**Kick-off memo: unmanned load carrier with a watching aircraft**

Infantry and border units want to send cases and water forward without a driver, then watch the ground from above for as long as the vehicle stands there. We will offer a four-wheeled, electric unmanned ground vehicle that also carries a camera multicopter powered through a cable. It is unarmed. We plan 20 a year.

Targets:
- Payload 270 kg, beside the aircraft. Load deck no higher than 850 mm.
- 48 V supply, 6 kW of continuous drive power. At least 30 minutes at that power, or 90 minutes of watching at a standstill, on one charge.
- 10 km/h on level ground. Climb and hold on 25° banks, loaded, with the aircraft aboard. Turn on the spot on grass and gravel.
- Stop within 3 m from full speed on the level, on command from either end or by radio. The aircraft must then land safely by itself.
- Aircraft up to 80 m above the vehicle.
- For the trailer: 2,400 mm long, 1,400 mm wide, 1,850 mm high, 500 kg empty.
- Ground clearance 160 mm. It pushes through brush: any upper frame member facing forward takes 1 kN from a branch.
- Rain, mud and hosing down, -10 to +40 °C.
- Batteries can be exchanged without taking the load deck off.

Cost: parts and labour below 45,000 euros, without radio, computer and sensors.

We are a sheet-metal and tube welding shop with some machining. At this number no die or mould will be paid off, and we have two welders, so keep fitting work after welding low.

# The design

**What the banks and the brush ask for**

I size everything at the limits: 500 kg empty plus 270 kg payload, 770 kg or 7.55 kN. On a 25° bank the slope pulls with 7.55 × 0.423 = 3.19 kN. Rolling resistance at 5% adds 0.34 kN. With 635 mm tyres that is 3.53 × 0.3175 / 2 = 560 N m a side.

For the wheels I take the vehicle standing on two diagonal wheels, with half as much again for a bump: 7.55 / 2 × 1.5 = 5.7 kN on one wheel.

**Steering without swinging the wheels**

Steered wheels are the first idea. A tyre's shoulder, 265 mm from its axis and 124 mm from its centre plane, turned 30°, swings 107 + 133 = 240 mm inward, to 242 mm from the vehicle's middle. That would take 43 mm a side off a hull 570 wide. So I fix the wheels and steer by driving the two sides differently. Turning on the spot on gravel, with friction of 0.6, needs 0.6 × 7.55 × 0.93 / (2 × 0.964) = 2.2 kN a side, or about 695 N m, and rolling adds some 60. This sets the peak torque, not the bank. I leave springs out; soft tyres do that work.

Four hub motors would need no chains. But when one wheel of a side hangs in the air, the other must deliver the whole side's torque, so I would buy four large drives. Two gearmotors with chains send the torque to whichever wheel grips, and that serves the cost target. Each is a bought 3 kW unit with a 15:1 reducer and a brake; 15-tooth pinions and 30-tooth sprockets make it 30:1 overall. A side gives 250 N m continuously and 750 N m at peak. At 600° a second the wheel runs at 10.5 × 0.3175 = 3.3 m/s, or 12 km/h.

Each gearmotor is 300 long, and the webs stand 396 apart, so two won't fit end to end. They lie side by side, about 96 mm ahead of and behind the middle. This gives each side a short chain of 62 pitches and a long one of 82. At peak a chain pulls 750 / 0.091 = 8.2 kN; a 12B-1 breaks at about 29 kN. Jack screws lift idlers to take up wear.

**The overhung wheel**

The wheel's centre plane is 167 mm outside the outer bearing, and the bearings are 147 mm apart. The axle's worst case is skidding round on two diagonal wheels: 3.8 × 167 + 2.3 × 317 = 1,360 N m at the outer bearing, 217 MPa in a 40 mm shaft, about 240 MPa with 750 N m of torque. I turn it from 42CrMo4; its fatigue life at the groove beside the bearing is still to be calculated. The outer bearing then carries (3.8 × 314 + 2.3 × 317) / 147 = 13.1 kN upward. A bump at peak torque, with chain pull and traction, brings about 16 kN, against a static rating of about 18 kN for a size 208 unit. I buy piloted flange units, because they forgive small errors in a welded hull.

This bearing sits 30 mm outside a 2.28 mm wall, so 13.1 × 30 = 393 N m wants to bend the skin. A round pad would leave that to the sheet. I cut the pad from 19 mm plate with two legs down to the floor and an arm up to the top frame. Over that 350 mm height the couple is 1.12 kN, and the arm sees about 116 MPa.

The hub sits on a 1:10 taper with a key. A nut at 300 N m draws it on with about 70 kN, and friction alone then carries some 950 N m.

**A closed hull, and a deck that drops over it**

The hull is S355 sheet, laser-cut, folded and welded: 1,464 × 570 mm. Batteries and motors lie low in it. Between the wheels a deck would be only some 670 mm wide; above the tyres it is 1,225 mm. I put it there, with its top at 759 mm.

The deck frame is 35 × 1.6 mm tube, bent on one 100 mm radius, with rectangular tubes inside; only its posts have 2.5 mm walls. The whole payload on the middle cross tie, which hangs between skirts 574 mm apart, gives up to 2,650 × 574 / 4 = 380 N m, about 228 MPa. A 1 kN branch at one front bow gives 1,000 × 160 mm = 160 N m, or 120 MPa; midway between the bows the hoop sees 85 MPa.

Welded frames this size don't come out true. The deck therefore goes over the hull with a gap, which slotted shims fill, and its 16 mm holes give the M10 screws 3 mm each way. That saves fitting work. Cover screws go into blind bosses, so none opens a way into the hull, and the covers bottom on the boss heads. Under the lid, the service hatches and the heat sinks, this squeezes 6 mm foam to 4 mm.

**Eighty metres up on a thin cable**

I allow 10 kg for the aircraft and the cable it lifts. Six 500 mm propellers then carry 16.4 N each: 96 W ideally, about 160 W at 60% efficiency, under 1 kW in all. Four would need about 295 W each, more than the 209 W of the motors I choose (0.4 N m at 5,000 rpm). At 48 V, 1.5 kW means 31 A through the cable; at 400 V it is under 4 A, and 2.4 mm cable is rated for 5 A. So a potted supply steps the voltage up. How hot the cable gets while wound on the drum is to be tested.

The drum holds ten layers of 40 turns at a mean diameter of 94 mm, 118 m, for 100 m of cable. Its drive gives 3 N m, so 51 N on the full coil. Winch and sheave hang from the lid of a bought plastic box under the landing tray. Their leads have loops, so the lid lifts out with everything wired. Four screws hold the whole station; its power lead has no plug and must be undone too.

The aircraft's shells are printed in PA12: at 20 sets a year a mould is out of the question. Its arms are aluminium tube that plugs in.

**Wires, stops and the order of building**

Two 51.2 V, 50 Ah packs give 5.1 kWh. Heavy cables run in looms along the hull's sides, clear of the packs. Antenna leads follow the bows down. Stop, supply and bus plugs have different codings.

Both stop buttons and the radio stop feed one safety relay. It first orders a quick stop at 0.25 g, less on a steep descent, and after 1.5 s cuts torque, brake supply and contactor. The aircraft then lands on its reserve battery: 22.2 V × 4 Ah = 89 Wh, over five minutes at 1 kW.

Hull, deck and tray are welded and powder coated first. Axles, motors and chains follow, then batteries and electrics, then the lid. The finished deck comes down over the hull, and wheels and aircraft come last.

**Check against the memo**

- Payload 270 kg: not shown. The tie sees up to 228 MPa, or 342 in a bump, above the steel's 235: it needs a stronger section, unless a calculation shows that the bearers spread the load. The slotted panels need a proof load. Deck height: met, 759 mm, with the hatch at 771.
- 48 V: met. 6 kW: the motors are rated for it, and 5.2 kW reach the wheels, but that they keep it up in the closed hull isn't shown. Running time: about 43 minutes at 85% efficiency. Watching: about 2.1 hours at full supply draw (48 A). Both to be tested.
- Speed: met, 12 km/h on unsquashed tyres.
- 25° bank: torque met, 560 of 750 N m; the brakes hold 20 × 30 = 600 N m against 507. The tyres need a grip of 0.47: gravel gives it, wet grass is to be tested. Above about 9° the motors work beyond their continuous rating, so how long they climb before they derate is to be tested. Holding nose down would be missed with a load at the front of the deck: centred 450 mm ahead of the middle and 250 mm above the deck, it would put the common centre about 140 mm forward and, I estimate, 720 mm up. That needs 720 × 0.466 = 336 mm to the front axle; 325 would be left. Turning such a load uphill can't be left to the loader, so a stop across the deck, parted at the hatch, keeps the centre of even a short load at most 300 mm ahead of the middle. This moves the common centre back by 150 × 270 / 770 = 53 mm and leaves 378. Two pieces of the stop are welded to the deck and one to the hatch. They slope down forward at 30°, too steep for a case, and ahead of them the antennas leave strips of deck of at most 150 mm, too narrow for a water can to stand on. But between the two domes about 170 mm are free from the hatch's hinge to the leads, and there a can or a narrow case could lie across the bearers, some 690 mm ahead of the middle. With the rest of the payload centred at the stop, more than about 40 kg there tips the vehicle nose down at a standstill, and about 10 kg in a quick stop. What closes this gap has to be worked out. The price is loading length: about 285 mm remain ahead of the tray's rim. With only 442 kg empty, the common centre lies about 100 mm forward and 735 mm up, which leaves 365 against 343. Even with nothing ahead of the stop that is only 6% in hand, on estimated centres and unsquashed tyres, so holding nose down isn't shown: both have to be measured, and the hold proved on a tilting platform. Climbing is missed with a heavy load beside the tray's rear end: centred 700 mm behind the middle, more than about 110 kg tips the vehicle backward. How much may lie there, and what keeps it to that, has to be worked out. A quick stop at 0.25 g would tip the vehicle on a descent steeper than about 13°. Backing down a 25° bank, it would tip too: with the load centred 150 mm ahead of the middle, the stop needs 735 × (0.423 + 0.25) = 495 mm to the rear axle, and 508 × 0.906 = 460 are left. The computer therefore reads the slope from the inertial unit and, whichever end leads downhill, lowers the deceleration from 0.25 g at 10° to 0.1 g at 20° and 0.02 g at 25°. There the stop needs 735 × (0.423 + 0.02) = 326 mm, and 365 × 0.906 = 331 are left. Those 5 mm are less than my estimate may err, so the load must stay further back; how far has to be worked out. The speed falls too, to 1.3 m/s at 20° and 0.25 m/s at 25°, so that the vehicle stands before the relay drops the brakes. If a fault drops the spring brakes, they grip with 2 × 600 / 0.3175 = 3.8 kN, or 0.5 g, on any slope, so the speed must be low enough for them too; how low is still to be calculated.
- Turning on the spot: missed on gravel at the 500 kg limit, 755 N m against 750; at 442 kg it asks for about 700, too close on an assumed friction. The spare speed allows a larger reduction, which has to be worked out. Grass is to be tested. Dry tarmac at full load may stall it.
- Stopping: 3.3² / (2 × 2.45) = 2.2 m once it brakes. Radio, relay and controllers may take 0.8 / 3.3 = 0.24 s before that, which isn't shown; to be tested, like the landing. Winch and data line are dead by then, and the cable falls slack: how the aircraft finds its tray, and what keeps the cable out of the rotors, has to be worked out.
- Height of flight: 100 m of cable is enough; lifting it in wind is to be tested.
- Size: met, about 2,140 × 1,260 × 1,645 mm, with the propellers turned inward. Left crosswise, they stick out beyond the trailer width.
- Mass: my budget is 380 kg, but adding up the pieces gives about 442 kg. Either is below 500; to be weighed.
- Clearance: 205 mm on unsquashed tyres, so met only while they sink less than 45 mm, which is to be measured at 770 kg.
- Branch load: to be tested. Hoop and bows hold. A front post alone would see 375 N m at its foot. With the frame's 1.6 mm wall that would be about 280 MPa, above the 235 at which the steel yields, so the posts have 2.5 mm: 375 / 1.93 = 194 MPa.
- Water and temperature: to be tested. The hull has no fan; the motors' thermistors protect them only by cutting their power, so the hull's heat balance at +40 °C has to be worked out.
- Batteries: met with the deck on, with 7 mm free on each side between the bearers, but the rear one needs the landing tray off and the winch's power lead undone.
- Cost: not shown; parts and hours have to be added up against the 45,000 euros. Two drives instead of four, bought bearing units and wheels, and no moulds serve it.

Two more weak spots remain. Nothing latches the aircraft to its tray. I estimate that it tips at 0.53 g, or on a 25° bank at 0.53 × 0.906 = 0.48 g. The bank and the quick stop on it, 0.44 g together, come too near that for an estimate, and it doesn't cover spring brakes that a fault drops: the empty vehicle then stops with all that its tyres grip, 0.6 g on gravel. The tray needs a latch that opens for take-off and lets the aircraft land without power; how it grips the feet has to be worked out and tested. And the large sheets need their cut edges brushed by hand before coating, for which we have no station yet.

The model that follows has no latch for the aircraft, no limit for loads beside the tray and nothing that closes the gap ahead of the deck's stop, the stop itself still stands too far forward, and the speed for falling spring brakes isn't set. All five hold up its release, because they keep the vehicle or its aircraft from toppling.

design.py (build123d, millimetres) builds the pieces and their assembly, and ends with product, the parts list, where each made piece names the folder of its shop programs. Its other words: bodies: what moves as one, the first standing still; joins: how the copies of a body hold; joints: a tree, each at 0 in the pose drawn; stops: copies that meet at the end of a range; couples: gears, screws, belts and cables; rolls: how it runs on the floor; cables: drawn only; order: each copy with the way it comes from, and how far; show: about six seconds of the product at work; along: threaded on before the wire is fixed; carries: the load of its use; yearly: how many are made in a year; spec: the ratings, loads, sizes and flows of such a product; drives: what moves each axis; tools: tool points with their payload. Part 1 of 7:

FILE: design.py
"""RAM-Platform SR-001: a skid-steered electric load carrier with a tethered camera hexacopter. The front is +x."""
import math

from build123d import *


# ---- stock
THIN, SHEET, PLATE, THICK, HEAVY, SLAB = 1.9, 3.04, 4.76, 6.35, 12.7, 19.05
TUBE_D, TUBE_WALL, POST_WALL, TUBE_BEND = 34.925, 1.6, 2.5, 100
TUBE_R = TUBE_D / 2
BEARER_W, BEARER_WALL = 25.4, 1.6
SEAM = 0.1  # fit-up gap of a welded seam
EAR = 8.5  # a coped tube ends this far short of the axis that it meets
FOAM, BOSS_H = 6, 4  # a cover sits on the heads of its bosses, which squeezes its foam by a third
BOSS_D, BOSS_SHANK, BOSS_L, BOSS_TAP = 11, 8, 9, 8.2  # blind and welded in all round, so that no screw opens a way into the hull
BOSS_HOLE = BOSS_SHANK + 2 * SEAM
CLEAR = {3: 3.4, 4: 4.5, 5: 5.5, 6: 6.6, 8: 9, 10: 11, 12: 13.5}
PITCH = {3: 0.5, 4: 0.7, 5: 0.8, 6: 1, 8: 1.25, 10: 1.5, 12: 1.75, 16: 1.5, 24: 2}

# ---- wheels
TYRE_D, RIBS, RIB_H = 635, 30, 11.5
AXLE_X, AXLE_Z, WHEEL_Y = 465, TYRE_D / 2, 482
TYRE_SECTION = [(122, 110), (146, 128), (180, 139), (226, 139), (265, 124), (290, 93), (302, 49), (306, 0)]  # radius, half width
RIB_STATIONS = [(0.23, 2, 12), (0.37, 5, 12.5), (0.51, 10, 11.5), (0.65, 14, 8.5), (0.8, 13, 4.5), (0.91, RIB_H, 1.2)]  # along the section, height, degrees behind the apex
RIM_D, BEAD_D, RIM_HALF, RIM_WALL, DISC_T = 245, 212, 110, 3, 4
STUDS, STUD_CIRCLE = 5, 120  # the rim's standard face: 5 x 120, M12
WHEEL_CLOCK = (114, 87)  # where the keys of the left front and left rear axle point

# ---- hull
HULL_Y, HULL_TOP, NOSE_X, RISER_X = 285, 555, 732, 610
HULL_T = 2.28
INSIDE_Y = HULL_Y - HULL_T
BELLY = [(170, 245), (300, 205), (685, 205), (NOSE_X, 243)]
BUTT_Z, SLOPE_FOOT, SLOPE_HEAD = 290, 400, 482
SLOPE = math.degrees(math.atan2(SLOPE_HEAD - SLOPE_FOOT, NOSE_X - RISER_X))
HULL_BEND, THIN_BEND = 4, 3
FLOOR_LINE = [(-NOSE_X, BUTT_Z), *[(-x, z) for x, z in BELLY[::-1]], *BELLY, (NOSE_X, BUTT_Z)]
END_LINE = [(NOSE_X, BUTT_Z), (NOSE_X, SLOPE_FOOT), (RISER_X, SLOPE_HEAD), (RISER_X, HULL_TOP - PLATE)]
HORN_W, HORN_TOP, HORN_LEAD = 50, 660, (6, 12)
DECK_BOLTS, FOOT_BOLTS = [(-585, 635), (0, 522), (585, 635)], [(-708, 352), (708, 352)]
SKIRT_Y, DECK_HOLE, DECK_WASHER, SHIM = HULL_Y + THIN, 16, (30, 2.5), (34, 30)  # the deck drops over the hull with a gap, which shims then fill; its holes allow 3 each way
WINDOW_D = 140  # way to the pinion, the motor's screws and the chains' connecting links
COVER_X, COVER_TOP, COVER_T = 330, 550, THIN
COVER_SCREWS = [(s * x, z) for s in (-1, 1) for x, z in ((300, 305), (300, 500))]  # behind the tyres
FRAME_W = 26
LID_SCREWS = [(199 * k, s * 269) for s in (-1, 1) for k in range(-3, 4)] + [(s * 597, y) for s in (-1, 1) for y in (-90, 90)]
LID_Z = HULL_TOP + BOSS_H
SERVICE_PORT, SERVICE_X, SERVICE_RIM = (380, 440), 220, 22  # batteries, fuses, board and idlers are reached through these with the deck on, the rear battery with the tray off
SERVICE_SCREWS = [(x, s * 232) for s in (-1, 1) for x in (-202, 0, 202)] + [(s * 202, y) for s in (-1, 1) for y in (-77, 77)]
NOSE_PAD, NOSE_PAD_Y = (60, 50.8), 250  # the deck's foot plates land on these
SINK, SINK_BASE, SINK_PORT = (500, 127, 25.4), 10, (450, 80)
FIN_GAP, FIN_PITCH, FIN_END, FIN_SLOTS = 9.525, 13.5, 241.5, (7, 14)
SINK_SLOTS = [-FIN_END + k * FIN_PITCH for k in range(FIN_SLOTS[0])] + [FIN_END - k * FIN_PITCH for k in range(FIN_SLOTS[1])]
SINK_FIELD = (-152, 57)  # the plug field between the fins
SINK_SCREWS = [(s * x, y) for s in (-1, 1) for x in (FIN_END - 12 * FIN_PITCH, FIN_END) for y in (-53, 53)]
CONTROLLER, CONTROLLER_X = (150, 72, 50), FIN_END - 8.5 * FIN_PITCH
CONTROLLER_SCREWS = [(s * 4.5 * FIN_PITCH, y) for s in (-1, 1) for y in (-28, 28)]
SOCKETS, GLAND_AT, RESET_AT = [(x, y) for x in (-22, 22) for y in (-20, 20)], (-62, -20), (-62, 20)
SWITCH_AT, SWITCH_HOLE, SWITCH_EARS, SWITCH_BACK, SWITCH_STUD_X = (-114, 0), 54, 35, 18, 15  # its insulating back reaches through the heat sink
HANDLE, HANDLE_X = (64, 44, 8), FIN_END - 2 * FIN_PITCH  # between its feet, height, rod
# The rear heat sink is deeper, and laid out the other way round, so that the isolator is at hand from the right. A ridge along its upper edge shields the plugs.
REAR_SINK_H, RIDGE_Y, ISOLATOR_X = 47.625, 44, 180
REAR_SLOTS = [-FIN_END + k * FIN_PITCH for k in range(4, 14)] + [FIN_END - k * FIN_PITCH for k in range(7, 13)]
REAR_FIELDS = [(-FIN_END, REAR_SLOTS[0]), (REAR_SLOTS[9], REAR_SLOTS[-1]), (REAR_SLOTS[10], FIN_END)]  # from slot to slot: for a handle, the plugs, the isolator and a handle
FIELD_CUTTER, RIDGE_BORE, FIN_BEVEL = 15.875, 10, 20  # the bevel lets the rack's foot plate pass

# ---- drive line
WEB_Y, WEB_X, WEB_TOP, WEB_LOW, WEB_FLANGE, WEB_FLANGE_X, WEB_BEND = 198, 560, 500, 430, 38, 350, 6
WEB_LINE = [(0, BELLY[1][1]), (0, WEB_TOP), (-WEB_FLANGE, WEB_TOP)]
WEB_SCREW_Y = 217
WEB_WINDOWS = [((-300, 330), (140, 100)), ((-95, 372), (80, 190)), ((326, 334), (100, 130))]  # place, size
PAD_D, PAD_LOBE, PILOT_DEPTH, SEAL_D, SEAL_W, SEAT_CHAMFER = 122, 26, 10.5, 62, 7, 0.8  # one setting bores the seats for the bearing's pilot and for a shaft seal 40 x 62 x 7
PAD_LEG, PAD_STANCE, PAD_SPLAY = 24, 180, 23  # the outer pad's two legs: width of a foot, width over both, degrees off the upright
PAD_ARM, PAD_HEAD = 28, (60, 8)  # the width of its upright arm; width and height of that arm's head
UNIT_D, UNIT_CIRCLE, UNIT_FLANGE, UNIT_TOP, UNIT_PILOT, UNIT_MID, UNIT_RING = 145, 120, 11, 26, (100, 10), 11, (-8, 41.2)  # UCFC208
UNIT_GRUBS = (-120, 120)  # the inner ring's grub screws, in degrees from the top: both bear on the seat, away from the axle's keyway
OUTER_UNIT_Y, INNER_UNIT_Y = HULL_Y + SLAB, WEB_Y - SLAB
SEAT_D, COLLAR_D, RUN_FIT, PILOT_FIT, PRESS_FIT = 40, 45, 0.02, 0.05, 0.02
AXLE_START, SHOULDER_Y, HUB_Y, HUB_FACE_Y, HUB_END_Y, AXLE_END = INNER_UNIT_Y - UNIT_RING[1], OUTER_UNIT_Y + UNIT_RING[1], 456, 516, 524, 553
TAPER, TAPER_Y, TAPER_END = 10, 426, HUB_END_Y - 3  # 1:10; the nut, at 300 N m, draws the hub on with 70 kN, and friction then carries 950 N m
HUB_D, HUB_NECK_D, HUB_FLANGE_D, HUB_FLANGE_T = 70, 60, 148, 12
AXLE_THREAD, PIN_Y, PIN_HOLE, PIN_L, CENTRE_HOLE, RELIEF = 24, 543.5, 5, 36, 4, (39.2, 2.5)
CASTLE_NUT = (36, 19, 11, 5.5)  # DIN 979: across flats, height, height under the slots, slots
SPROCKET_KEY, HUB_KEY = (12, 8, 56, 5), (10, 8, 56, 5)  # DIN 6885 B: width, height, length, depth in the shaft
KEY_ROOM = 3.3  # depth of a keyway in its hub
KEY_PLAY = 0.2  # the hub's key is shut in between the end of its keyway and the axle washer
SPROCKET_KEY_Y, HUB_KEY_Y, HUB_KEY_FLOOR = 245, HUB_END_Y - KEY_PLAY - HUB_KEY[2] / 2, 14
END_WASHER, END_TAP = (50, 6), 22
CHAIN_PITCH, ROLLER, TOOTH_W = 19.05, 12.07, 11.1  # 12B-1
PINION_TEETH, SPROCKET_TEETH, SPROCKET_L, SPROCKET_HUB, SET_SCREW_Z = 15, 30, 50, 80, 22
CHAIN_LINKS, CHAIN_Y = (62, 82), (226, 264)  # to the near and to the far axle
CHAIN_SLACK = 0.7  # the centres stand so far short of a taut chain, which its idler then lifts; drawn straight
REDUCTION, SPIGOT_D, MOTOR_CIRCLE = 15, 90, 110
SPLINE = (8, 36, 40, 7)  # ISO 14: splines, minor and major diameter, width; 50 MPa on the flanks at the peak torque
PINION_Z0 = CHAIN_Y[0] - TOOTH_W / 2 - WEB_Y
PINION_L = CHAIN_Y[1] - CHAIN_Y[0] + TOOTH_W
# A jack screw draws each idler up, and a bolt clamps its pin to the web. The travel takes up more than one pitch; then an offset link shortens the chain.
IDLER_TEETH, IDLER_REACH, IDLER_TRAVEL = 15, (143, 281), (64, 77)  # the reach counts along the chain from the pinion
IDLER_PIN_D, IDLER_COLLAR_D, IDLER_W, IDLER_L, IDLER_GROOVE = 25, 33, 15, 73.5, (23.9, 1.3)  # for bearing 6205 and a circlip DIN 471
IDLER_SEATS = [y - WEB_Y - PLATE for y in CHAIN_Y]  # along the pin, which serves either chain
JACK_Y, JACK_L, BRIDGE = sum(CHAIN_Y) / 2, 160, (40, 72)


def pitch_radius(teeth):
    return CHAIN_PITCH / 2 / math.sin(math.pi / teeth)


def centres(pitch, links, n1, n2, r1, r2):
    """The distance between two wheels at which a chain or belt of so many pitches closes."""
    c = pitch * links / 2
    for _ in range(30):
        a = math.asin((r1 - r2) / c)
        c = pitch * (links - n1 * (0.5 + a / math.pi) - n2 * (0.5 - a / math.pi)) / 2 / math.cos(a)
    return c


CHAIN_C = [centres(CHAIN_PITCH, n, PINION_TEETH, SPROCKET_TEETH, pitch_radius(PINION_TEETH), pitch_radius(SPROCKET_TEETH)) - CHAIN_SLACK for n in CHAIN_LINKS]
MOTOR_X = (CHAIN_C[1] ** 2 - CHAIN_C[0] ** 2) / (4 * AXLE_X)
MOTOR_Z = AXLE_Z + math.sqrt(CHAIN_C[0] ** 2 - (AXLE_X - MOTOR_X) ** 2)


def chain_run(k, lean):
    """The pitches in each straight of chain k."""
    return (CHAIN_LINKS[k] - PINION_TEETH * (0.5 + lean / 180) - SPROCKET_TEETH * (0.5 - lean / 180)) / 2


def chain_layout(k):
    """Chain k of the left side: its heading, its pins' phase on the pinion, its axle's angle, its idler's place and angle."""
    dx, dz = (AXLE_X, -AXLE_X)[k] - MOTOR_X, AXLE_Z - MOTOR_Z
    heading = math.degrees(math.atan2(dz, dx))
    lean = math.degrees(math.asin((pitch_radius(PINION_TEETH) - pitch_radius(SPROCKET_TEETH)) / CHAIN_C[k]))
    phase = (heading - lean) * PINION_TEETH / 360 % 1
    run, step = chain_run(k, lean), 360 / SPROCKET_TEETH
    gap = heading + 90 - lean + (run - phase) * step
    up = heading + (90 - lean) * (1, -1)[k]
    first = (phase, 2 * run + SPROCKET_TEETH * (0.5 - lean / 180) - phase)[k] % 1
    along = (first + round(IDLER_REACH[k] / CHAIN_PITCH - first)) * CHAIN_C[k] * math.cos(math.radians(lean)) / run
    idler = Vector(MOTOR_X, MOTOR_Z) + Vector(pitch_radius(PINION_TEETH) - pitch_radius(IDLER_TEETH), along * (-1, 1)[k]).rotate(Axis.Z, up)
    return heading, phase, gap + step * round((WHEEL_CLOCK[k] - gap) / step), (idler.X, idler.Y), up


HEADINGS, PHASES, AXLE_ANGLES, IDLERS, IDLER_ANGLES = zip(chain_layout(0), chain_layout(1))

# ---- supply
BATTERY_X, BATTERY_TRAY_Z, MAT = 295, 251, 3
BATTERY_Z = BATTERY_TRAY_Z + THIN + MAT
BATTERY, POLE_AT, BATTERY_PAD = (180, 350, 266), (-55, 120), (150, 40)  # squeezed foam on five sides takes up the scatter of its case
BATTERY_TOP, CRADLE_X, STRAP_Y = BATTERY_Z + BATTERY[2], BATTERY[0] / 2 + BOSS_H + THIN, BATTERY[1] / 2 + BOSS_H
CRADLE_LINE = [(-CRADLE_X, BATTERY_TRAY_Z + 60), (-CRADLE_X, BATTERY_TRAY_Z), (CRADLE_X, BATTERY_TRAY_Z), (CRADLE_X, BATTERY_TRAY_Z + 60)]
STRAP_W, STRAP_Z, BATTERY_STOP = 40, BATTERY_TOP + BOSS_H, (150, 50)
POWER_PLATE, POWER_SCREW_X = (300, 460), 130
STRAP_LINE = [(-POWER_PLATE[1] / 2, WEB_TOP), (-STRAP_Y, WEB_TOP), (-STRAP_Y, STRAP_Z), (STRAP_Y, STRAP_Z), (STRAP_Y, WEB_TOP), (POWER_PLATE[1] / 2, WEB_TOP)]
POWER_Z = WEB_TOP + PLATE
CONVERTER, CONTACTOR, FUSE, BRANCH, BUSBAR, SAFETY = (160, 90, 36), (68, 60, 40), (100, 30, 24), (70, 66, 20), (104, 24, 16), (96, 60, 23)
CONVERTER_AT, CONTACTOR_AT, FUSE_AT, BRANCH_AT, BUSBAR_AT, BOARD_AT, SAFETY_AT = (0, -165), (-75, 30), (-75, -60), (88, -60), (80, 30), (0, 150), (112, 138)
MAIN_STUD, BRANCH_STUD, CONTACTOR_WELL = (8, 20), (6, 14), (26, 18)  # a main stud takes three lugs, a washer and a nut; the contactor's stand in wells: width, floor
CONTACTOR_STUDS, FUSE_STUDS, BUSBAR_STUDS = [(-17, -16), (17, -16)], [(-32, 0), (32, 0)], [(26 * k - 39, 0) for k in range(4)]
BRANCH_STUDS = [(x, y) for y in (-22, 0, 22) for x in (-20, 20)]  # in and out: converter, charging socket, booster
BOARD, BOARD_HOLES, STANDOFF = (130, 90, 1.6), [(x, s * y) for x, y in ((-60, 40), (13, 24), (60, 40)) for s in (-1, 1)], 10
BOARD_TERMINALS = {"supply": (46, -37), "front stop": (24, -37), "rear stop": (2, -37), "radio stop": (-20, -37), "contactor": (-43, -37), "safety relay": (36, -9),
                   "left brake": (45, 37), "left controller": (23, 37), "reset": (0, 37), "right controller": (-23, 37), "right brake": (-45, 37)}
SWITCH, IMU, UNITS_X, ETHERNET_Y, IMU_Y = (120, 80, 35), (44, 44, 24), 480, 30, -110  # they lie across the lid, ahead of its hatches
LUG = 8  # from a box's end to the screws in its lugs

# ---- deck
DECK_Z, RAIL_Z, HOOP_Z, DECK_Y, FRONT_X, REAR_X = 740, 955, 1115, 595, 980, -940
RING_LINE = [(FRONT_X, 0), (FRONT_X, 270), (915, DECK_Y), (REAR_X, DECK_Y), (REAR_X, 0)]
POST_X, HOOP_X, GUARD_Y = (-555, 10, 575), 795, 228
HOOP_LINE = [(-DECK_Y, RAIL_Z), (-DECK_Y, HOOP_Z), (DECK_Y, HOOP_Z), (DECK_Y, RAIL_Z)]
BOW_LINE = [(HOOP_X, HOOP_Z), (FRONT_X, HOOP_Z), (FRONT_X, RAIL_Z)]
FOOT_X, FOOT_Z, FOOT_H, FOOT_EAR = NOSE_X + HEAVY + PLATE, FOOT_BOLTS[0][1], 76, 60
FOOT_LINE = [(-SKIRT_Y, -FOOT_EAR), (-SKIRT_Y, 0), (SKIRT_Y, 0), (SKIRT_Y, -FOOT_EAR)]
GUARD_LINE = [(FRONT_X, DECK_Z), (1062, 640), (998, 402), (FOOT_X, FOOT_Z)]
RACK_LINE = [(REAR_X, DECK_Z), (-1010, 665), (-1010, FOOT_Z), (-FOOT_X, FOOT_Z)]
GUARD_LEAN = (GUARD_LINE[1][0] - GUARD_LINE[2][0]) / (GUARD_LINE[1][1] - GUARD_LINE[2][1])
STEP_Z, STEP, GUSSET_LOW = 555, (86, 2 * GUARD_Y + 8), 470
CROSS_Z = STEP_Z - TUBE_R


def guard_x(z):
    return GUARD_LINE[2][0] + (z - GUARD_LINE[2][1]) * GUARD_LEAN


GUARD_RIB_LINE = [(guard_x(CROSS_Z), CROSS_Z), *GUARD_LINE[2:]]
RACK_RIB_LINE = [(RACK_LINE[1][0], CROSS_Z), *RACK_LINE[2:]]
STEP_X, SIGN_X, SIGN_TOP, SIGN_W, SIGN_SCREWS = 975, 1042, 705, 410, [(1003, -150), (1003, 150)]
SIGN_LINE = [(990, STEP_Z + SHEET), (SIGN_X, STEP_Z + SHEET), (SIGN_X, SIGN_TOP)]
RACK_FLOOR, RACK_FLOOR_OUT = (145, 2 * GUARD_Y + 10), 86  # one lies under the rack, one under the guard, so far from the foot plate
BEARER_Y, OUTRIGGER_X = 195, (-523, 42, 543)
PANEL_Z, PANEL_EDGE = DECK_Z + TUBE_R, 1.5
TOP_Z = PANEL_Z + THIN
SLOT, SLOT_PITCH, SLOT_ROWS, FIRST_ROW = (62, 22), (81, 43), 8, 222
SLOT_FIELDS = [(-862, 4), (-470, 6), (95, 6), (660, 3)]  # first slot, slots in a row
EDGE_HOLE, EDGE_HOLE_Y = (40, 14), 552
STRINGER_Y, STRINGER_H, STRINGER_BELLY = [FIRST_ROW + k * SLOT_PITCH[1] for k in (3.5, 5.5)], 28, 46  # on edge under the webs between the slots
STRIP, STRIP_X = (62, 2 * (BEARER_Y - PANEL_EDGE - SEAM)), 944
SKIRT_X, SKIRT_LOW, SKIRT_TAB = 617, 565, (38, 500)
VENT, VENT_PITCH, VENT_ROWS, FIRST_VENT = (37, 23), (54, 33), 5, (58, 592)
BAY_END, BAY_END_Z, BAY_PORT = (2 * SKIRT_Y, 160), 640, (70, 36)
HATCH, HATCH_CORNER, HATCH_X, REAR_COVER_X = (562, 416), 14, 309, -264  # the rear cover has the hatch's outline
HATCH_PAD, HATCH_PAD_AT = (440, 8, 10), (290, 189)
HATCH_RIBS, HATCH_RIB_L = (-160, 0, 160), 356
SEAL_RIM, SEAL_FOOT, SEAL_LIP, SEAL_SQUEEZE = 2, 12, 3, 1.2
SILL, SILL_X, SILL_HOLES = (80, STRIP[1]), (-520, 15), [(27, y) for y in (-150, 0, 150)]  # on the ties, level with the deck, for the seals
HATCH_Z, REAR_COVER_Z = PANEL_Z + HATCH_PAD[2], TOP_Z + BOSS_H
LOAD_STOP_X, LOAD_STOP_FOOT, DECK_STOP_Y = 300, 20, 358  # no load behind the stop has its centre further forward than this
DECK_STOP, HATCH_STOP = (263, 150, 284), (228, 130, 260)  # run of the slope, height, width
HINGE_L, HINGE_LEAF, HINGE_T, HINGE_R, HINGE_PIN, KNUCKLES, HATCH_OPEN = 360, 40, 2, 4, 4, 16, 100
HINGE_HOLES = [(-31, 80 * k) for k in range(-2, 3)]
HINGE_X, HINGE_Z = HATCH_X + HATCH[0] / 2 + 11, HATCH_Z + SHEET + HINGE_R
HINGE_SILL_LINE = [(530, PANEL_Z), (HINGE_X - HINGE_R - THIN, PANEL_Z), (HINGE_X - HINGE_R - THIN, HINGE_Z - HINGE_LEAF)]
LATCH_X, LATCH_D, LATCH_FLATS, LATCH_SPINDLE, LATCH_CAM = 77, 16, 14, 9, (36, 16, 3)  # its cam turns under the middle tie
LATCH_GRIP = HATCH_Z + SHEET - DECK_Z + TUBE_R
DATA_UNIT, DATA_UNIT_X, DATA_SOCKET, DATA_SCREWS, DATA_GLAND = (74, 250, 45), -82, (-4, -75), [(0, -100), (0, 100)], (0, -50)
LIFT_EYE, LIFT_HOLE, LASH_X, LOOP_X = 72, 34, (-697, -243, 222, 698), 140
UNDER_EYES = [(FRONT_X, 170, 0), (940, 470, 0.2), (REAR_X, 330, 0)]  # x, y, slant of the tube
RAIL_EYE_Y = 400
LASH_EYE, LASH_Y, TOW_ANGLES, TOW_RISE = (32, 16, 13), 570, (-65, -131), 20
BAY_UNIT, BAY_END_X = (300, 140, 75), RISER_X + 4  # the computer, inside the front end of the bay
RADIO, RADIO_AT, RADIO_LUGS, RADIO_BEVEL = (170, 160, 110), (-97, -25), 90, 48  # outside the rear end: across, high, deep
RADIO_FINS, RADIO_FIN = 11, (13, 8, 16)  # grooves: pitch, width, depth
RADIO_SOCKETS = [(s * (RADIO[0] / 2 + 14), y, z) for s in (1, -1) for y in (-10, -36) for z in (50, 78)]  # right: supply, stop, audio, service; left: three antennas, Ethernet

# ---- fittings on the tubes
CLAMP, CAP_H, CLAMP_SLIT, CLAMP_SCREW_X, CLAMP_CHAMFER = (63.5, 36, 30), 25, 1, 24, 5
ANTENNA_L, ANTENNA_D = 500, 25
ANTENNA_Y, ANTENNA_LEAN, ANTENNA_NECK = (320, -140, -272), (0, 3, 9), 52  # on the hoop; each is set at its gooseneck
WHITE_CLAMPS_Y, LIDAR_Y, FRONT_CAMERA_Y, SIDE_CAMERA_X = (-10, 130), -105, 170, 672
PLATFORM_D = 104
STOP_BOX, STOP_FIX, STOP_REACH, STOP_DROPS = 68, [(-20, -27), (20, 27)], 39, (54, 72)  # at the front and at the rear
STOP_LINES = [[(22, 0), (-STOP_REACH, 0), (-STOP_REACH, -drop - 40)] for drop in STOP_DROPS]
FRONT_STOP_AT, REAR_STOP_Y, DOMES, DOME_FOOT_R = (965, -345), -190, [(781.5, s * 394) for s in (1, -1)], 52
LAMP_D, LAMP_L, LAMP_DOWN, LAMP_OUT, LAMP_RING, LAMP_EARS, LAMP_INSERT = 35, 500, 41, 66, (56, 44), 110, 10  # down the rack's tubes, and out from them
PINCH_EARS, PINCH_SLIT, PINCH_OUT = 13, 1.5, (4, 10)  # a slit collar: over its ears; from its outside to its screw, and to the ears' ends
SPEAKER, SPEAKER_TILT, SPEAKER_SCREWS = (120, 105, 80), 23, [(x, y) for x in (-40, 40) for y in (-25, 25)]  # across, high, deep
SPEAKER_BEND_X, SPEAKER_MID, SPEAKER_ARM, SPEAKER_ARM_Y, U_BOLT = -921, 61, 26, 78, (6, 34)  # the U-bolt's rod, and its legs from the tube's axis
DEPTH_BAR, DEPTH_Z, DEPTH_FOOT, DEPTH_LENSES = (100, 27, 28), 86, (76, 16), (-37, -10, 8, 37)  # across, high, deep
SADDLE_TAP = 18
LEAD, TIE_LEVELS, TIE_STRAP = 6, (800, 850, 900), (3.6, 1.2)  # a side camera's lead is tied to its post
BOW_TIE_X, BOW_TIE_LEVELS = 872, (1005, 900, 830)  # the antennas' leads follow the bows and the posts under them

# ---- the operator's vest, which hangs over the hoop; x and z count from the hoop's axis. A section is x, y, z, turn, width, thickness.
VEST_STRAP, VEST_STRAP_Y = (52, 8), (386, 467)
VEST_BACK = [(-68, 362, -88, 16, 200, 18), (-76, 342, -150, 23, 190, 22), (-85, 324, -209, 30, 174, 18)]
VEST_FRONT = [(36, 410, -42, 0, 200, 24), (35, 392, -95, 0, 240, 32), (35, 388, -160, 0, 246, 32)]
VEST_STRAP_ENDS = [[(-52, 306, -96, 16, 62, 10), (37, 352, -50, 0, 62, 10)], [(-86, 424, -96, 16, 56, 10), (37, 470, -50, 0, 62, 10)]]  # on the back and on the front
VEST_BELT, VEST_BELT_AT = (36, 59, 5, 40), (-128, 444, -153)  # its waist belt hangs in a loop: half width, half height, thickness, breadth
POUCH, POUCH_AT, POUCH_PITCH = (58, 72, 136), (51, 378, -120), 78
SIDE_POUCH, SIDE_POUCH_AT, SIDE_POUCH_LEAN = (44, 66, 130), (62, 242, -124), 24
BELLY_POUCH, BELLY_POUCH_AT, BELLY_POUCH_TURN = (72, 200, 150), (-111, 303), 30
CLOTH, DRAIN = 2, 5  # each pouch has an eyelet in its floor

# ---- landing tray and tether winch
TRAY_X, LEG, LEG_WALL, LEG_FOOT, LEG_X, LEG_Y = -443.5, 44.45, 2.1, 9.525, 337.5, 265
TRAY_Z, TRAY_KNEE, TRAY_RIM, TRAY_FLARE = 985, 1037, 1082, 98
TRAY = (2 * LEG_X + LEG - 2 * THIN, 2 * LEG_Y + LEG - 2 * THIN)  # inside the walls
TRAY_LINE = [(0, TRAY_Z), (0, TRAY_KNEE), (TRAY_FLARE, TRAY_RIM)]
TRAY_FLOOR_Z = TRAY_Z + SHEET
TRAY_NOTCH, TRAY_NOTCH_L, TRAY_TAB = 14, (400, 290), 56  # in the lower edge of the side and end walls
# The tether station is one closed unit: without its four screws it drops 25 and slides out between the tray's legs.
BOX, BOX_X, BOX_RIM, BOX_WALL, BOX_RAIL, BOX_SCREW_Y = (480, 350, 165), TRAY_X, 15, 3, (400, 15.875), 120
BOX_LID_TOP = TRAY_Z - BOX_RAIL[1]
BOX_TOP, BOX_GLANDS = BOX_LID_TOP - THIN, [(-80, -130), (-80, -90)]  # power and data, in the rear wall
BOX_LID_SCREWS = [(i * 100, j * (BOX[1] / 2 + BOX_RIM / 2 + 1)) for i in (-1, 1) for j in (-1, 1)]
BOX_VENT, BOX_VENT_PITCH, BOX_VENT_AT = (8, 48), 20, (100, -56)
FAN, FAN_HOLES = (80, 25), 71.5  # it blows on the wound tether, and on along the booster
BOX_SCREW_X = BOX[0] / 2 + BOX_RIM / 2 + 1
BOOSTER, BOOSTER_SCREWS, BOOSTER_Z = (300, 42, 110), (-135, 135), -48
WINCH_Y, DRUM_X, DRUM_Z, WINCH_X = 66, BOX_X - 138, 882, (-45, 135)
WINCH_LINE = [(-WINCH_Y, DRUM_Z - 30), (-WINCH_Y, BOX_TOP), (WINCH_Y, BOX_TOP), (WINCH_Y, DRUM_Z - 30)]
WINCH_SCREWS, EARTH_AT = [(x, y) for x in (-30, 62) for y in (-40, 40)], (90, DRUM_Z + 45)
LEVEL_X, LEVEL_STROKE, LEVEL_EYE, LEVEL_SCREWS = DRUM_X + 86, 90, -41, [(28, -42), (28, 4)]  # the slide that lays the tether on the drum
DRUM_D, DRUM_CORE, DRUM_W, DRUM_FLANGE, DRUM_SHAFT, SHAFT_BORE = 130, 70, 108, 5, 12, 6
SHAFT_ENDS, SHAFT_FLAT, LEAD_Z, LEAD_D, TETHER_COIL, TETHER_TURNS = (-75, 95), 5.2, -38, 5, 118, 40  # turns in a layer
HOUSING_D, HOUSING_BOSS, HOUSING_FLANGE, HOUSING_L, HOUSING_CIRCLE, BALL_BEARING = 56, 36, 4, 14, 46, (12, 28, 8)  # a seat for bearing 6001
BELT_PITCH, BELT_TEETH, PULLEY_TEETH, BELT_Y = 3, 120, (20, 80), 80.85
PULLEY_R = [n * BELT_PITCH / 2 / math.pi for n in PULLEY_TEETH]
BELT_C = centres(BELT_PITCH, BELT_TEETH, *PULLEY_TEETH, *PULLEY_R)
WINCH_MOTOR_CIRCLE, WINCH_MOTOR_BOSS, BELT_SET = 35, 25, 0.5  # the motor shifts so far each way to tension the belt
GUIDE_X, GUIDE_FLANGE, GUIDE_D, GUIDE_H, GUIDE_BORE, GUIDE_FLARE, GUIDE_SPIGOT, GUIDE_SCREWS = BOX_X + 160, (66, 4), 42, 22, 8, 15, (20, 1.5), [(0, -27), (0, 27)]
SHEAVE_R, SHEAVE_W, SHEAVE_DROP, TETHER_D = 25, 16, 40, 2.4  # to the middle of the tether, which it turns up into the guide ring
KEEPER = (SHEAVE_R + 5.5, SHEAVE_R + 9)  # half a millimetre outside the sheave's rim, so that a slack tether stays in the groove

# ---- aircraft; heights count from the top of its plate
CRAFT_X, CRAFT_Z, ARM_ANGLE, ARMS, ROTOR_R = -472, 1345, 23, 6, 525
TETHER_X, TETHER_BRIDGE, GRIP_WALL = 150, (28, 92, 22), 5  # the tether hangs from between the rails, 40 outside the circle that the gimbal sweeps
SHELL_WALL, SEAM_Z, SEAM_R, CROWN_Z = 2.5, 118, 146, 170
BOWL = [(84, 0), (122, 22), (150, 52), (161, 78), (157, 102), (SEAM_R, SEAM_Z)]
DOME = [(SEAM_R, SEAM_Z), (128, 136), (95, 154), (60, 165), (30, CROWN_Z)]
ARM_Z, SPIGOT = 76, (36, 150, 180)
COLLAR = [(115, 128, 78), (148, 94, 62), (166, 65, 50), (SPIGOT[2], 54, 46)]  # radius, width, height
CREASE = [(150, 62), (161.5, 66), (162.5, 69), (155, 84)]  # the upper shell overhangs the lower
ARM_KEY, BOOM_NOTCH = (5, 2.5), (4.763, 8)  # a key sets each sleeve in the body, and a notch each end of its boom
SLEEVE = [(SPIGOT[2], 54, 46, ARM_Z), (225, 45, 42, ARM_Z + 2), (280, 42, 40, ARM_Z + 6)]  # radius, width, height, level
BOOM_D, BOOM_WALL, BOOM_L, BOOM_AT, BOOM_RISE, DUCT_D = 31.75, 1.2, 285, (215, 0, ARM_Z + 1.15), 4.5, 27
# An arm plugs into its sleeve until its catch springs up, and comes off at a press on it; its lead parts at a connector.
CATCH_D, CATCH_AT, CATCH_STAND, CATCH_LEAF = 8, 50, 6.5, (48, 10, 0.6)  # along the boom; the leaf's length, width and thickness
SLEEVE_SCREW_R, SLEEVE_SEAT, SLEEVE_INSERT, DUCT_FLOOR = 168, 22, 17.5, 9  # under the arm's axis
ARM_CONNECTOR, ARM_CONNECTOR_R = (14, 13.6, 5.4), 213  # each half, and where they meet
POD = [(62, 46, 39), (92, 52, 45), (122, 48, 42), (141, 39, 37)]  # level, half length, half width
MOTOR_SEAT_Z, MOTOR_WELL, OUTRUNNER_H, OUTRUNNER_HOLES = 126, 62, 27, 25
PROP_R, PROP_HUB, PROP_TAP, PROP_ANGLES = 250, (24, 6), 7, (-20, -25, 50, 75, -25, -20)
CANOPY_SCREW_R, LUG_TOP = 128, SEAM_Z - 2
CRAFT_PLATE, CRAFT_SCREWS = (490, 190), [(x, y) for x in (-45, 45) for y in (-30, 30)]
SKID_X, SKID_D, SKID_WALL, SKID_BEND, SHOE = 212, 12.7, 1.2, 40, (18, 6)
SKID_TOP, SKID_SPLAY, SKID_HALF = -SHEET - SKID_D / 2, 19, 135
SKID_LOW = TRAY_FLOOR_Z - CRAFT_Z + SHOE[0] / 2
SKID_FOOT = SKID_HALF + (SKID_TOP - SKID_LOW) * math.tan(math.radians(SKID_SPLAY))
SKID_LINE = [(-SKID_FOOT, SKID_LOW), (-SKID_HALF, SKID_TOP), (SKID_HALF, SKID_TOP), (SKID_FOOT, SKID_LOW)]
RAIL_D, RAIL_WALL, RAIL_L, RAIL_Y, RAIL_LEVEL = 15.875, 1.2, 490, 62, -34
BLOCK, BLOCK_SCREW_X, BLOCK_GAP, PLAY, SKID_PEG = (48, 24, 19), 16, 0.5, 0.3, 4
RAIL_COLLAR, CARRIER_COLLAR_X = (25, 18), 42  # outside, width
CARRIER, CARRIER_SCREWS = (120, 102, 42), [(x, y) for x in (-30, 30) for y in (-30, 30)]
PAN_Z, TILT_Z, CAMERA, CAMERA_X = -78, -174, (66, 68, 122), -12
POWER_MODULE, SHELF, SHELF_SCREWS = (130, 84, 34), (190, 130), [(x, y) for x in (-57, 57) for y in (-34, 34)]
SHELF_Z = SHELL_WALL + 1.5 + POWER_MODULE[2] + THIN
CRAFT_PORT, CRAFT_VENTS = (12, (0, 56)), (16, 108)  # the vents' diameter and radius
SPEED_CONTROLLER, FLIGHT_CONTROLLER, RESERVE = (70, 44, 18), (70, 44, 22), (140, 46, 42)
RESERVE_PAD = 2
LIFT = 600

UP = (Align.CENTER, Align.CENTER, Align.MIN)
DOWN = (Align.CENTER, Align.CENTER, Align.MAX)
CUT = Mode.SUBTRACT


def at(x, y, z, way=(0, 0, 1), across=None):
    """The place whose z axis points that way."""
    across = across or ((1, 0, 0) if abs(way[0]) < 1e-9 else (0, 1, 0))
    return Plane((x, y, z), x_dir=across, z_dir=way).location


def circle_of(d, count, start=0):
    return [(d / 2 * math.cos(a), d / 2 * math.sin(a)) for a in (math.radians(start + 360 * k / count) for k in range(count))]


def square_of(side, x=0, y=0):
    return [(x + i * side / 2, y + j * side / 2) for i in (-1, 1) for j in (-1, 1)]


def lugs(size, x=0, y=0):
    """Where the screws of a bought box go: two in each lug of a wide one."""
    return [(x + i * (size[0] / 2 + LUG), y + j * (size[1] / 2 - 12)) for i in (-1, 1) for j in ((-1, 1) if size[1] > 60 else (0,))]


def mirrored(half):
    """A closed outline from its half at +x."""
    return [*half, *[(-x, y) for x, y in half[::-1] if x]]


def beside(line, d):
    """The line of corners that runs d to the left of this one."""
    points = [Vector(p) for p in line]
    left = [(b - a).normalized().rotate(Axis.Z, 90) for a, b in zip(points, points[1:])]
    moved = [p + (a + b) * (d / (1 + a.dot(b))) for p, a, b in zip(points, [left[0], *left], [*left, left[-1]])]
    return [(p.X, p.Y) for p in moved]


def corners(line, radius, t=0):
    """For each bend of a line: where it begins, its middle, where it ends, its angle (left is +). Bends to the left have t more radius."""
    points, out = [Vector(p) for p in line], []
    for a, p, b in zip(points, points[1:], points[2:]):
        u, v = (p - a).normalized(), (b - p).normalized()
        turn = math.atan2(u.cross(v).Z, u.dot(v))
        r = radius + t * (turn > 0)
        reach = r * math.tan(abs(turn) / 2)
        out.append((p - u * reach, p + (v - u).normalized() * (r / math.cos(turn / 2) - r), p + v * reach, math.degrees(turn)))
    return out


def rounded_line(line, radius, t=0):
    edges, last = [], Vector(line[0])
    for start, middle, end, _ in corners(line, radius, t):
        edges += [Edge.make_line(last, start), Edge.make_three_point_arc(start, middle, end)]
        last = end
    return [*edges, Edge.make_line(last, Vector(line[-1]))]


def folded(line, t, radius, width):
    """Sheet folded along y: one face follows the line (x, z), the metal lies to its left."""
    far = beside(line, t)[::-1]
    with BuildPart() as sheet:
        with BuildSketch(Plane.XZ):
            add(Face(Wire([*rounded_line(line, radius, t), Edge.make_line(line[-1], far[0]), *rounded_line(far, radius, t), Edge.make_line(far[-1], line[0])])))
        extrude(amount=width / 2, both=True)
    return sheet.part


def trimmed(line, ends):
    """A tube's centre line as it is sawn: short of the axis at a "cope", with stock at a "mitre"."""
    points = [Vector(p) for p in line]
    moved = [p + (q - p).normalized() * {"cope": EAR, "mitre": -6, "square": 0}[end] for p, q, end in zip((points[0], points[-1]), (points[1], points[-2]), ends)]
    return [(p.X, p.Y) for p in (moved[0], *points[1:-1], moved[1])]


def tube(line, ends=("cope", "cope"), d=TUBE_D, wall=TUBE_WALL, radius=TUBE_BEND):
    """A tube in the xy plane. A coped end fits a frame tube along z; a mitred one is cut square to x."""
    path = Wire(rounded_line(trimmed(line, ends), radius))
    with BuildPart() as part:
        with BuildSketch(Plane(path @ 0, x_dir=(0, 0, 1), z_dir=path % 0)):
            Circle(d / 2)
            if wall < d / 2:
                Circle(d / 2 - wall, mode=CUT)
        sweep(path=path)
        for (x, y), (before, _), end in zip((line[0], line[-1]), (line[1], line[-2]), ends):
            if end == "cope":
                with Locations((x, y)):
                    Cylinder(TUBE_R + SEAM, 2 * d, mode=CUT)
            if end == "mitre":
                with Locations((x + math.copysign(d / 2, x - before), y)):
                    Box(d, 2 * d, 2 * d, mode=CUT)
    return part.part


def bearer(start, end, ends):
    """Rectangular tube along x, as deep (y) as the frame tube is thick."""
    (a, _), (b, _) = trimmed([(start, 0), (end, 0)], ends)
    with BuildPart() as part:
        with BuildSketch(Plane.YZ.offset(a)):
            RectangleRounded(TUBE_D, BEARER_W, 2 * BEARER_WALL)
            RectangleRounded(TUBE_D - 2 * BEARER_WALL, BEARER_W - 2 * BEARER_WALL, BEARER_WALL, mode=CUT)
        extrude(amount=b - a)
        for x, kind in zip((start, end), ends):
            if kind == "cope":
                with Locations((x, 0)):
                    Cylinder(TUBE_R + SEAM, 2 * BEARER_W, mode=CUT)
    return part.part


def plate(size, t, corner, *holes, window=None):
    """A flat rectangle with rounded corners and sets of holes (diameter, places)."""
    with BuildPart() as part:
        with BuildSketch():
            RectangleRounded(size[0], size[1], corner)
            if window:
                RectangleRounded(*window, mode=CUT)
            for d, places in holes:
                with Locations(*places):
                    Circle(d / 2, mode=CUT)
        extrude(amount=t)
    return part.part


def turned(*section):
    """A solid of revolution about z, from its half section (radius, z)."""
    with BuildPart() as part:
        with BuildSketch(Plane.XZ):
            Polygon(*section, align=None)
        revolve(axis=Axis.Z)
    return part.part


# ======== hull
AXLES = [(-AXLE_X, AXLE_Z), (AXLE_X, AXLE_Z)]
UNIT_BOLTS = circle_of(UNIT_CIRCLE, 4, 45)
UNIT_HOLES = [(x + u, z + v) for x, z in AXLES for u, v in UNIT_BOLTS]
ON_SLOPE = at((NOSE_X + RISER_X) / 2, 0, (SLOPE_FOOT + SLOPE_HEAD) / 2, (math.sin(math.radians(SLOPE)), 0, math.cos(math.radians(SLOPE))))
WEB_HOLES = [(WEB_Y - WEB_SCREW_Y, s * x) for s in (-1, 1) for x in (POWER_SCREW_X, BATTERY_X)]
BRIDGE_Y = INSIDE_Y - SEAM - BRIDGE[1] / 2
JACK_HOLE = (0, JACK_Y - BRIDGE_Y)


def make_hull_side():
    with BuildPart() as side:
        with BuildSketch():
            Polygon(*mirrored([*BELLY, *END_LINE[1:3], (RISER_X, HORN_TOP - HORN_LEAD[1]), (RISER_X - HORN_LEAD[0], HORN_TOP), (RISER_X - HORN_W, HORN_TOP), (RISER_X - HORN_W, HULL_TOP)]), align=None)
            for d, places in ((WINDOW_D, [(MOTOR_X, MOTOR_Z)]), (SEAL_D - 6, AXLES), (CLEAR[12], UNIT_HOLES), (CLEAR[10], DECK_BOLTS + FOOT_BOLTS), (BOSS_HOLE, COVER_SCREWS)):
                with Locations(*places):
                    Circle(d / 2, mode=CUT)
        extrude(amount=HULL_T)
    return side.part


def make_hull_floor():
    return folded(FLOOR_LINE, HULL_T, HULL_BEND, 2 * INSIDE_Y)


def make_hull_end():
    with BuildPart() as end:
        add(folded(END_LINE, HULL_T, HULL_BEND, 2 * INSIDE_Y))
        with BuildSketch(Plane(ON_SLOPE)):
            RectangleRounded(*SINK_PORT, 8)
            with Locations(*SINK_SCREWS):
                Circle(BOSS_HOLE / 2)
        extrude(amount=-HULL_T, mode=CUT)
    return end.part


def make_web():  # inner wall of a chain case
    foot = beside([(0, BELLY[0][1]), *BELLY[:2], (WEB_X, BELLY[1][1])], HULL_T + SEAM)[1:]
    with BuildPart() as web:
        add(folded(WEB_LINE, PLATE, WEB_BEND, 2 * WEB_X))
        with BuildSketch(Plane.YZ):
            Polygon(*mirrored([*foot, (WEB_X, WEB_LOW - 30), (WEB_X - 30, WEB_LOW), (WEB_FLANGE_X, WEB_LOW), (WEB_FLANGE_X, WEB_TOP + 1)]), align=None)
        extrude(amount=-2 * WEB_FLANGE, mode=Mode.INTERSECT)
        with BuildSketch(Plane.YZ):
            with Locations((MOTOR_X, MOTOR_Z)):
                Circle(SPIGOT_D / 2 + 0.15)
                with Locations(*circle_of(MOTOR_CIRCLE, 4, 45)):
                    Circle(CLEAR[10] / 2 - 0.25)
            for d, places in ((SEAL_D, AXLES), (CLEAR[12], UNIT_HOLES)):
                with Locations(*places):
                    Circle(d / 2)
            for (x, z), travel in zip(IDLERS, IDLER_TRAVEL):
                with Locations((x, z - 2 + travel / 2)):
                    SlotCenterToCenter(travel + 4, CLEAR[10], rotation=90)
            for place, size in WEB_WINDOWS:
                with Locations(place):
                    RectangleRounded(*size, 30)
        extrude(amount=-PLATE, mode=CUT)
        with Locations(*[(x, y, WEB_TOP) for x, y in WEB_HOLES]):
            Hole(CLEAR[6] / 2, PLATE)
    return web.part


def make_top_frame():
    return plate((2 * RISER_X, 2 * INSIDE_Y), PLATE, 1, (BOSS_HOLE, LID_SCREWS), window=(2 * (RISER_X - FRAME_W), 2 * (INSIDE_Y - FRAME_W), 10))


def make_blind_boss():
    shank, head, thread, core = BOSS_SHANK / 2, BOSS_D / 2, BOSS_H - BOSS_TAP, 4.2 / 2
    return turned((0, -BOSS_L), (shank, -BOSS_L), (shank, 0), (head, 0), (head, BOSS_H - 0.3), (head - 0.3, BOSS_H), (5 / 2, BOSS_H), (5 / 2, thread), (core, thread), (core, thread - 2.4), (0, thread - 3.2))


def make_lid_boss():
    return make_blind_boss()


def make_bearing_pad():
    with BuildPart() as pad:
        with BuildSketch():
            Circle(PAD_D / 2)
            with Locations(*UNIT_BOLTS):
                Circle(PAD_LOBE / 2)
                Circle(12 / 2, mode=CUT)
        extrude(amount=SLAB)
        seal, pilot, floor = SEAL_D / 2, UNIT_PILOT[0] / 2, SLAB - PILOT_DEPTH
        add(turned((0, 0), (seal, 0), (seal, floor - SEAT_CHAMFER), (seal + SEAT_CHAMFER, floor), (pilot, floor), (pilot, SLAB - SEAT_CHAMFER), (pilot + SEAT_CHAMFER, SLAB), (0, SLAB)), mode=CUT)
    return pad.part


def make_outer_bearing_pad():  # legs and arm carry the bearing's overhang past the thin side, to the floor and the top frame; behind the tyre
    foot, top = BELLY[1][1] - AXLE_Z, HULL_TOP - AXLE_Z
    toe, head, neck = PAD_STANCE / 2, PAD_HEAD[0] / 2, PAD_ARM / 2
    hip, chin = toe + foot * math.tan(math.radians(PAD_SPLAY)), top - PAD_HEAD[1]
    with BuildPart() as pad:
        with BuildSketch():
            Polygon(*mirrored([(0, 0), (toe - PAD_LEG, foot), (toe, foot), (hip, 0), (neck, 0), (neck, chin - (head - neck)), (head, chin), (head, top)]), align=None)
            Circle(PAD_D / 2, mode=CUT)
            with Locations(*UNIT_BOLTS):
                Circle(PAD_LOBE / 2, mode=CUT)
        extrude(amount=SLAB)
        add(make_bearing_pad())
    return pad.part


def make_nose_pad():
    with BuildPart() as pad:
        Box(*NOSE_PAD, SLAB, align=UP)
    return pad.part


def make_idler_bridge():  # from a web's flange to the hull's side, for a jack screw
    return plate(BRIDGE, HEAVY, 1, (CLEAR[10], [JACK_HOLE]))


def make_battery_cradle():  # also a bulkhead between the webs
    return folded(CRADLE_LINE, THIN, THIN_BEND, 2 * (WEB_Y - SEAM))


def make_battery_stop():
    return plate(BATTERY_STOP, SHEET, 1)


def make_battery_pad():
    return plate(BATTERY_PAD, FOAM, 5)


def make_battery_mat():
    return plate((BATTERY[0] - 6, BATTERY[1]), MAT, 5)


def make_battery_strap():  # x across the vehicle
    with BuildPart() as strap:
        add(folded(STRAP_LINE, SHEET, HULL_BEND, STRAP_W))
        with Locations((-WEB_SCREW_Y, 0, WEB_TOP), (WEB_SCREW_Y, 0, WEB_TOP)):
            Cylinder(CLEAR[6] / 2, SHEET, align=UP, mode=CUT)
    return strap.part


POWER_TAPS = [*lugs(CONVERTER, *CONVERTER_AT), *lugs(CONTACTOR, *CONTACTOR_AT), *lugs(FUSE, *FUSE_AT), *lugs(BRANCH, *BRANCH_AT), *lugs(BUSBAR, *BUSBAR_AT),
              *[(SAFETY_AT[0] + v, SAFETY_AT[1] + u) for u, v in lugs(SAFETY)]]
POWER_SCREWS = [(i * POWER_SCREW_X, j * WEB_SCREW_Y) for i in (-1, 1) for j in (-1, 1)]
BOARD_POSTS = [(BOARD_AT[0] + x, BOARD_AT[1] + y) for x, y in BOARD_HOLES]


def make_power_plate():
    return plate(POWER_PLATE, PLATE, 8, (CLEAR[6], POWER_SCREWS), (4, POWER_TAPS), (CLEAR[3], BOARD_POSTS))


def make_stop_board():  # joins the stop loops, and drives the brakes
    return plate(BOARD, BOARD[2], 3, (3.2, BOARD_HOLES))


LID = (2 * RISER_X - 4, 2 * INSIDE_Y - 4)
SERVICE_HATCH = (SERVICE_PORT[0] + 2 * SERVICE_RIM, SERVICE_PORT[1] + 2 * SERVICE_RIM)
UNIT_SCREWS = [(UNITS_X + v, y + u) for size, y in ((SWITCH, ETHERNET_Y), (IMU, IMU_Y)) for u, v in lugs(size)]
LID_BOSSES = [(s * SERVICE_X + x, y) for s in (1, -1) for x, y in SERVICE_SCREWS] + UNIT_SCREWS

def make_hull_lid():
    with BuildPart() as lid:
        add(plate(LID, SHEET, 6, (CLEAR[5], LID_SCREWS), (BOSS_HOLE, LID_BOSSES)))
        with BuildSketch():
            with Locations((-SERVICE_X, 0), (SERVICE_X, 0)):
                RectangleRounded(*SERVICE_PORT, 10)
        extrude(amount=SHEET, mode=CUT)
    return lid.part


def make_service_hatch():
    return plate(SERVICE_HATCH, SHEET, 10, (CLEAR[5], SERVICE_SCREWS))


def make_service_gasket():
    return plate(SERVICE_HATCH, FOAM, 10, (BOSS_D, SERVICE_SCREWS), window=(*SERVICE_PORT, 10))


def make_lid_gasket():
    return plate(LID, FOAM, 6, (BOSS_D, LID_SCREWS), window=(2 * (RISER_X - FRAME_W), 2 * (INSIDE_Y - FRAME_W), 10))


def make_side_cover():
    tab_x, tab_z = SKIRT_TAB[0] / 2 + 1, SKIRT_TAB[1] - 1
    with BuildPart() as cover:
        with BuildSketch():
            Polygon(*mirrored([*BELLY[:2], (COVER_X, BELLY[1][1]), (COVER_X, COVER_TOP), (tab_x, COVER_TOP), (tab_x, tab_z)]), align=None)
            with Locations(*COVER_SCREWS):
                Circle(CLEAR[5] / 2, mode=CUT)
        extrude(amount=COVER_T)
    return cover.part


CONTROLLER_XS, GLANDS, RESETS = (CONTROLLER_X, -CONTROLLER_X), *([(s * x, y) for s in (1, -1)] for x, y in (GLAND_AT, RESET_AT))  # at the front and at the rear
PANEL_UNITS = [SWITCH_AT, (ISOLATOR_X, 0)]
SWITCH_TAPS = [[(x, -SWITCH_EARS), (x, SWITCH_EARS)] for x, _ in PANEL_UNITS]
CONTROLLER_HOLES = [[(middle + x, y) for x, y in CONTROLLER_SCREWS] for middle in CONTROLLER_XS]
HANDLE_HOLES = [(i * HANDLE_X, j * HANDLE[0] / 2) for i in (-1, 1) for j in (-1, 1)]


def sink_block(end, height):
    """A heat sink before its fins are cut, with the holes through its base."""
    with BuildPart() as block:
        Box(*SINK[:2], height, align=UP)
        for d, places in ((CLEAR[5], SINK_SCREWS + CONTROLLER_HOLES[end] + HANDLE_HOLES), (16, [*SOCKETS, GLANDS[end], RESETS[end]]), (SWITCH_HOLE, [PANEL_UNITS[end]]), (5, SWITCH_TAPS[end])):
            with Locations(*places):
                Cylinder(d / 2, SINK_BASE, align=UP, mode=CUT)
    return block.part


def make_heat_sink():
    with BuildPart() as sink:
        add(sink_block(0, SINK[2]))
        with BuildSketch(Plane.XY.offset(SINK_BASE)):
            with Locations(*[(x, 0) for x in SINK_SLOTS]):
                Rectangle(FIN_GAP, SINK[1])
            with Locations((sum(SINK_FIELD) / 2, 0)):
                Rectangle(SINK_FIELD[1] - SINK_FIELD[0], SINK[1])
        extrude(amount=SINK[2], mode=CUT)
    return sink.part


def make_rear_heat_sink():  # slots and fields drain at the lower edge
    middle = RIDGE_Y - SINK[1] / 2
    with BuildPart() as sink:
        add(sink_block(1, REAR_SINK_H))
        chamfer(sink.edges().group_by(Axis.Z)[-1].sort_by(Axis.Y)[0], FIN_BEVEL)
        with BuildSketch(Plane.XY.offset(SINK_BASE)):
            with Locations(*[(x, middle) for x in REAR_SLOTS]):
                SlotOverall(SINK[1], FIN_GAP, rotation=90)
            for first, last in REAR_FIELDS:
                with Locations(((first + last) / 2, middle)):
                    RectangleRounded(last - first + FIN_GAP, SINK[1], FIELD_CUTTER / 2)
            with Locations(*[(x, y) for x, y in SINK_SCREWS if y > RIDGE_Y]):
                Circle(RIDGE_BORE / 2)
        extrude(amount=REAR_SINK_H, mode=CUT)
    return sink.part


def make_sink_gasket():
    return plate(SINK, FOAM, 2, (BOSS_D, SINK_SCREWS), window=(*SINK_PORT, 8))


# ======== axles
def taper_d(y):
    return COLLAR_D - (y - TAPER_Y) / TAPER
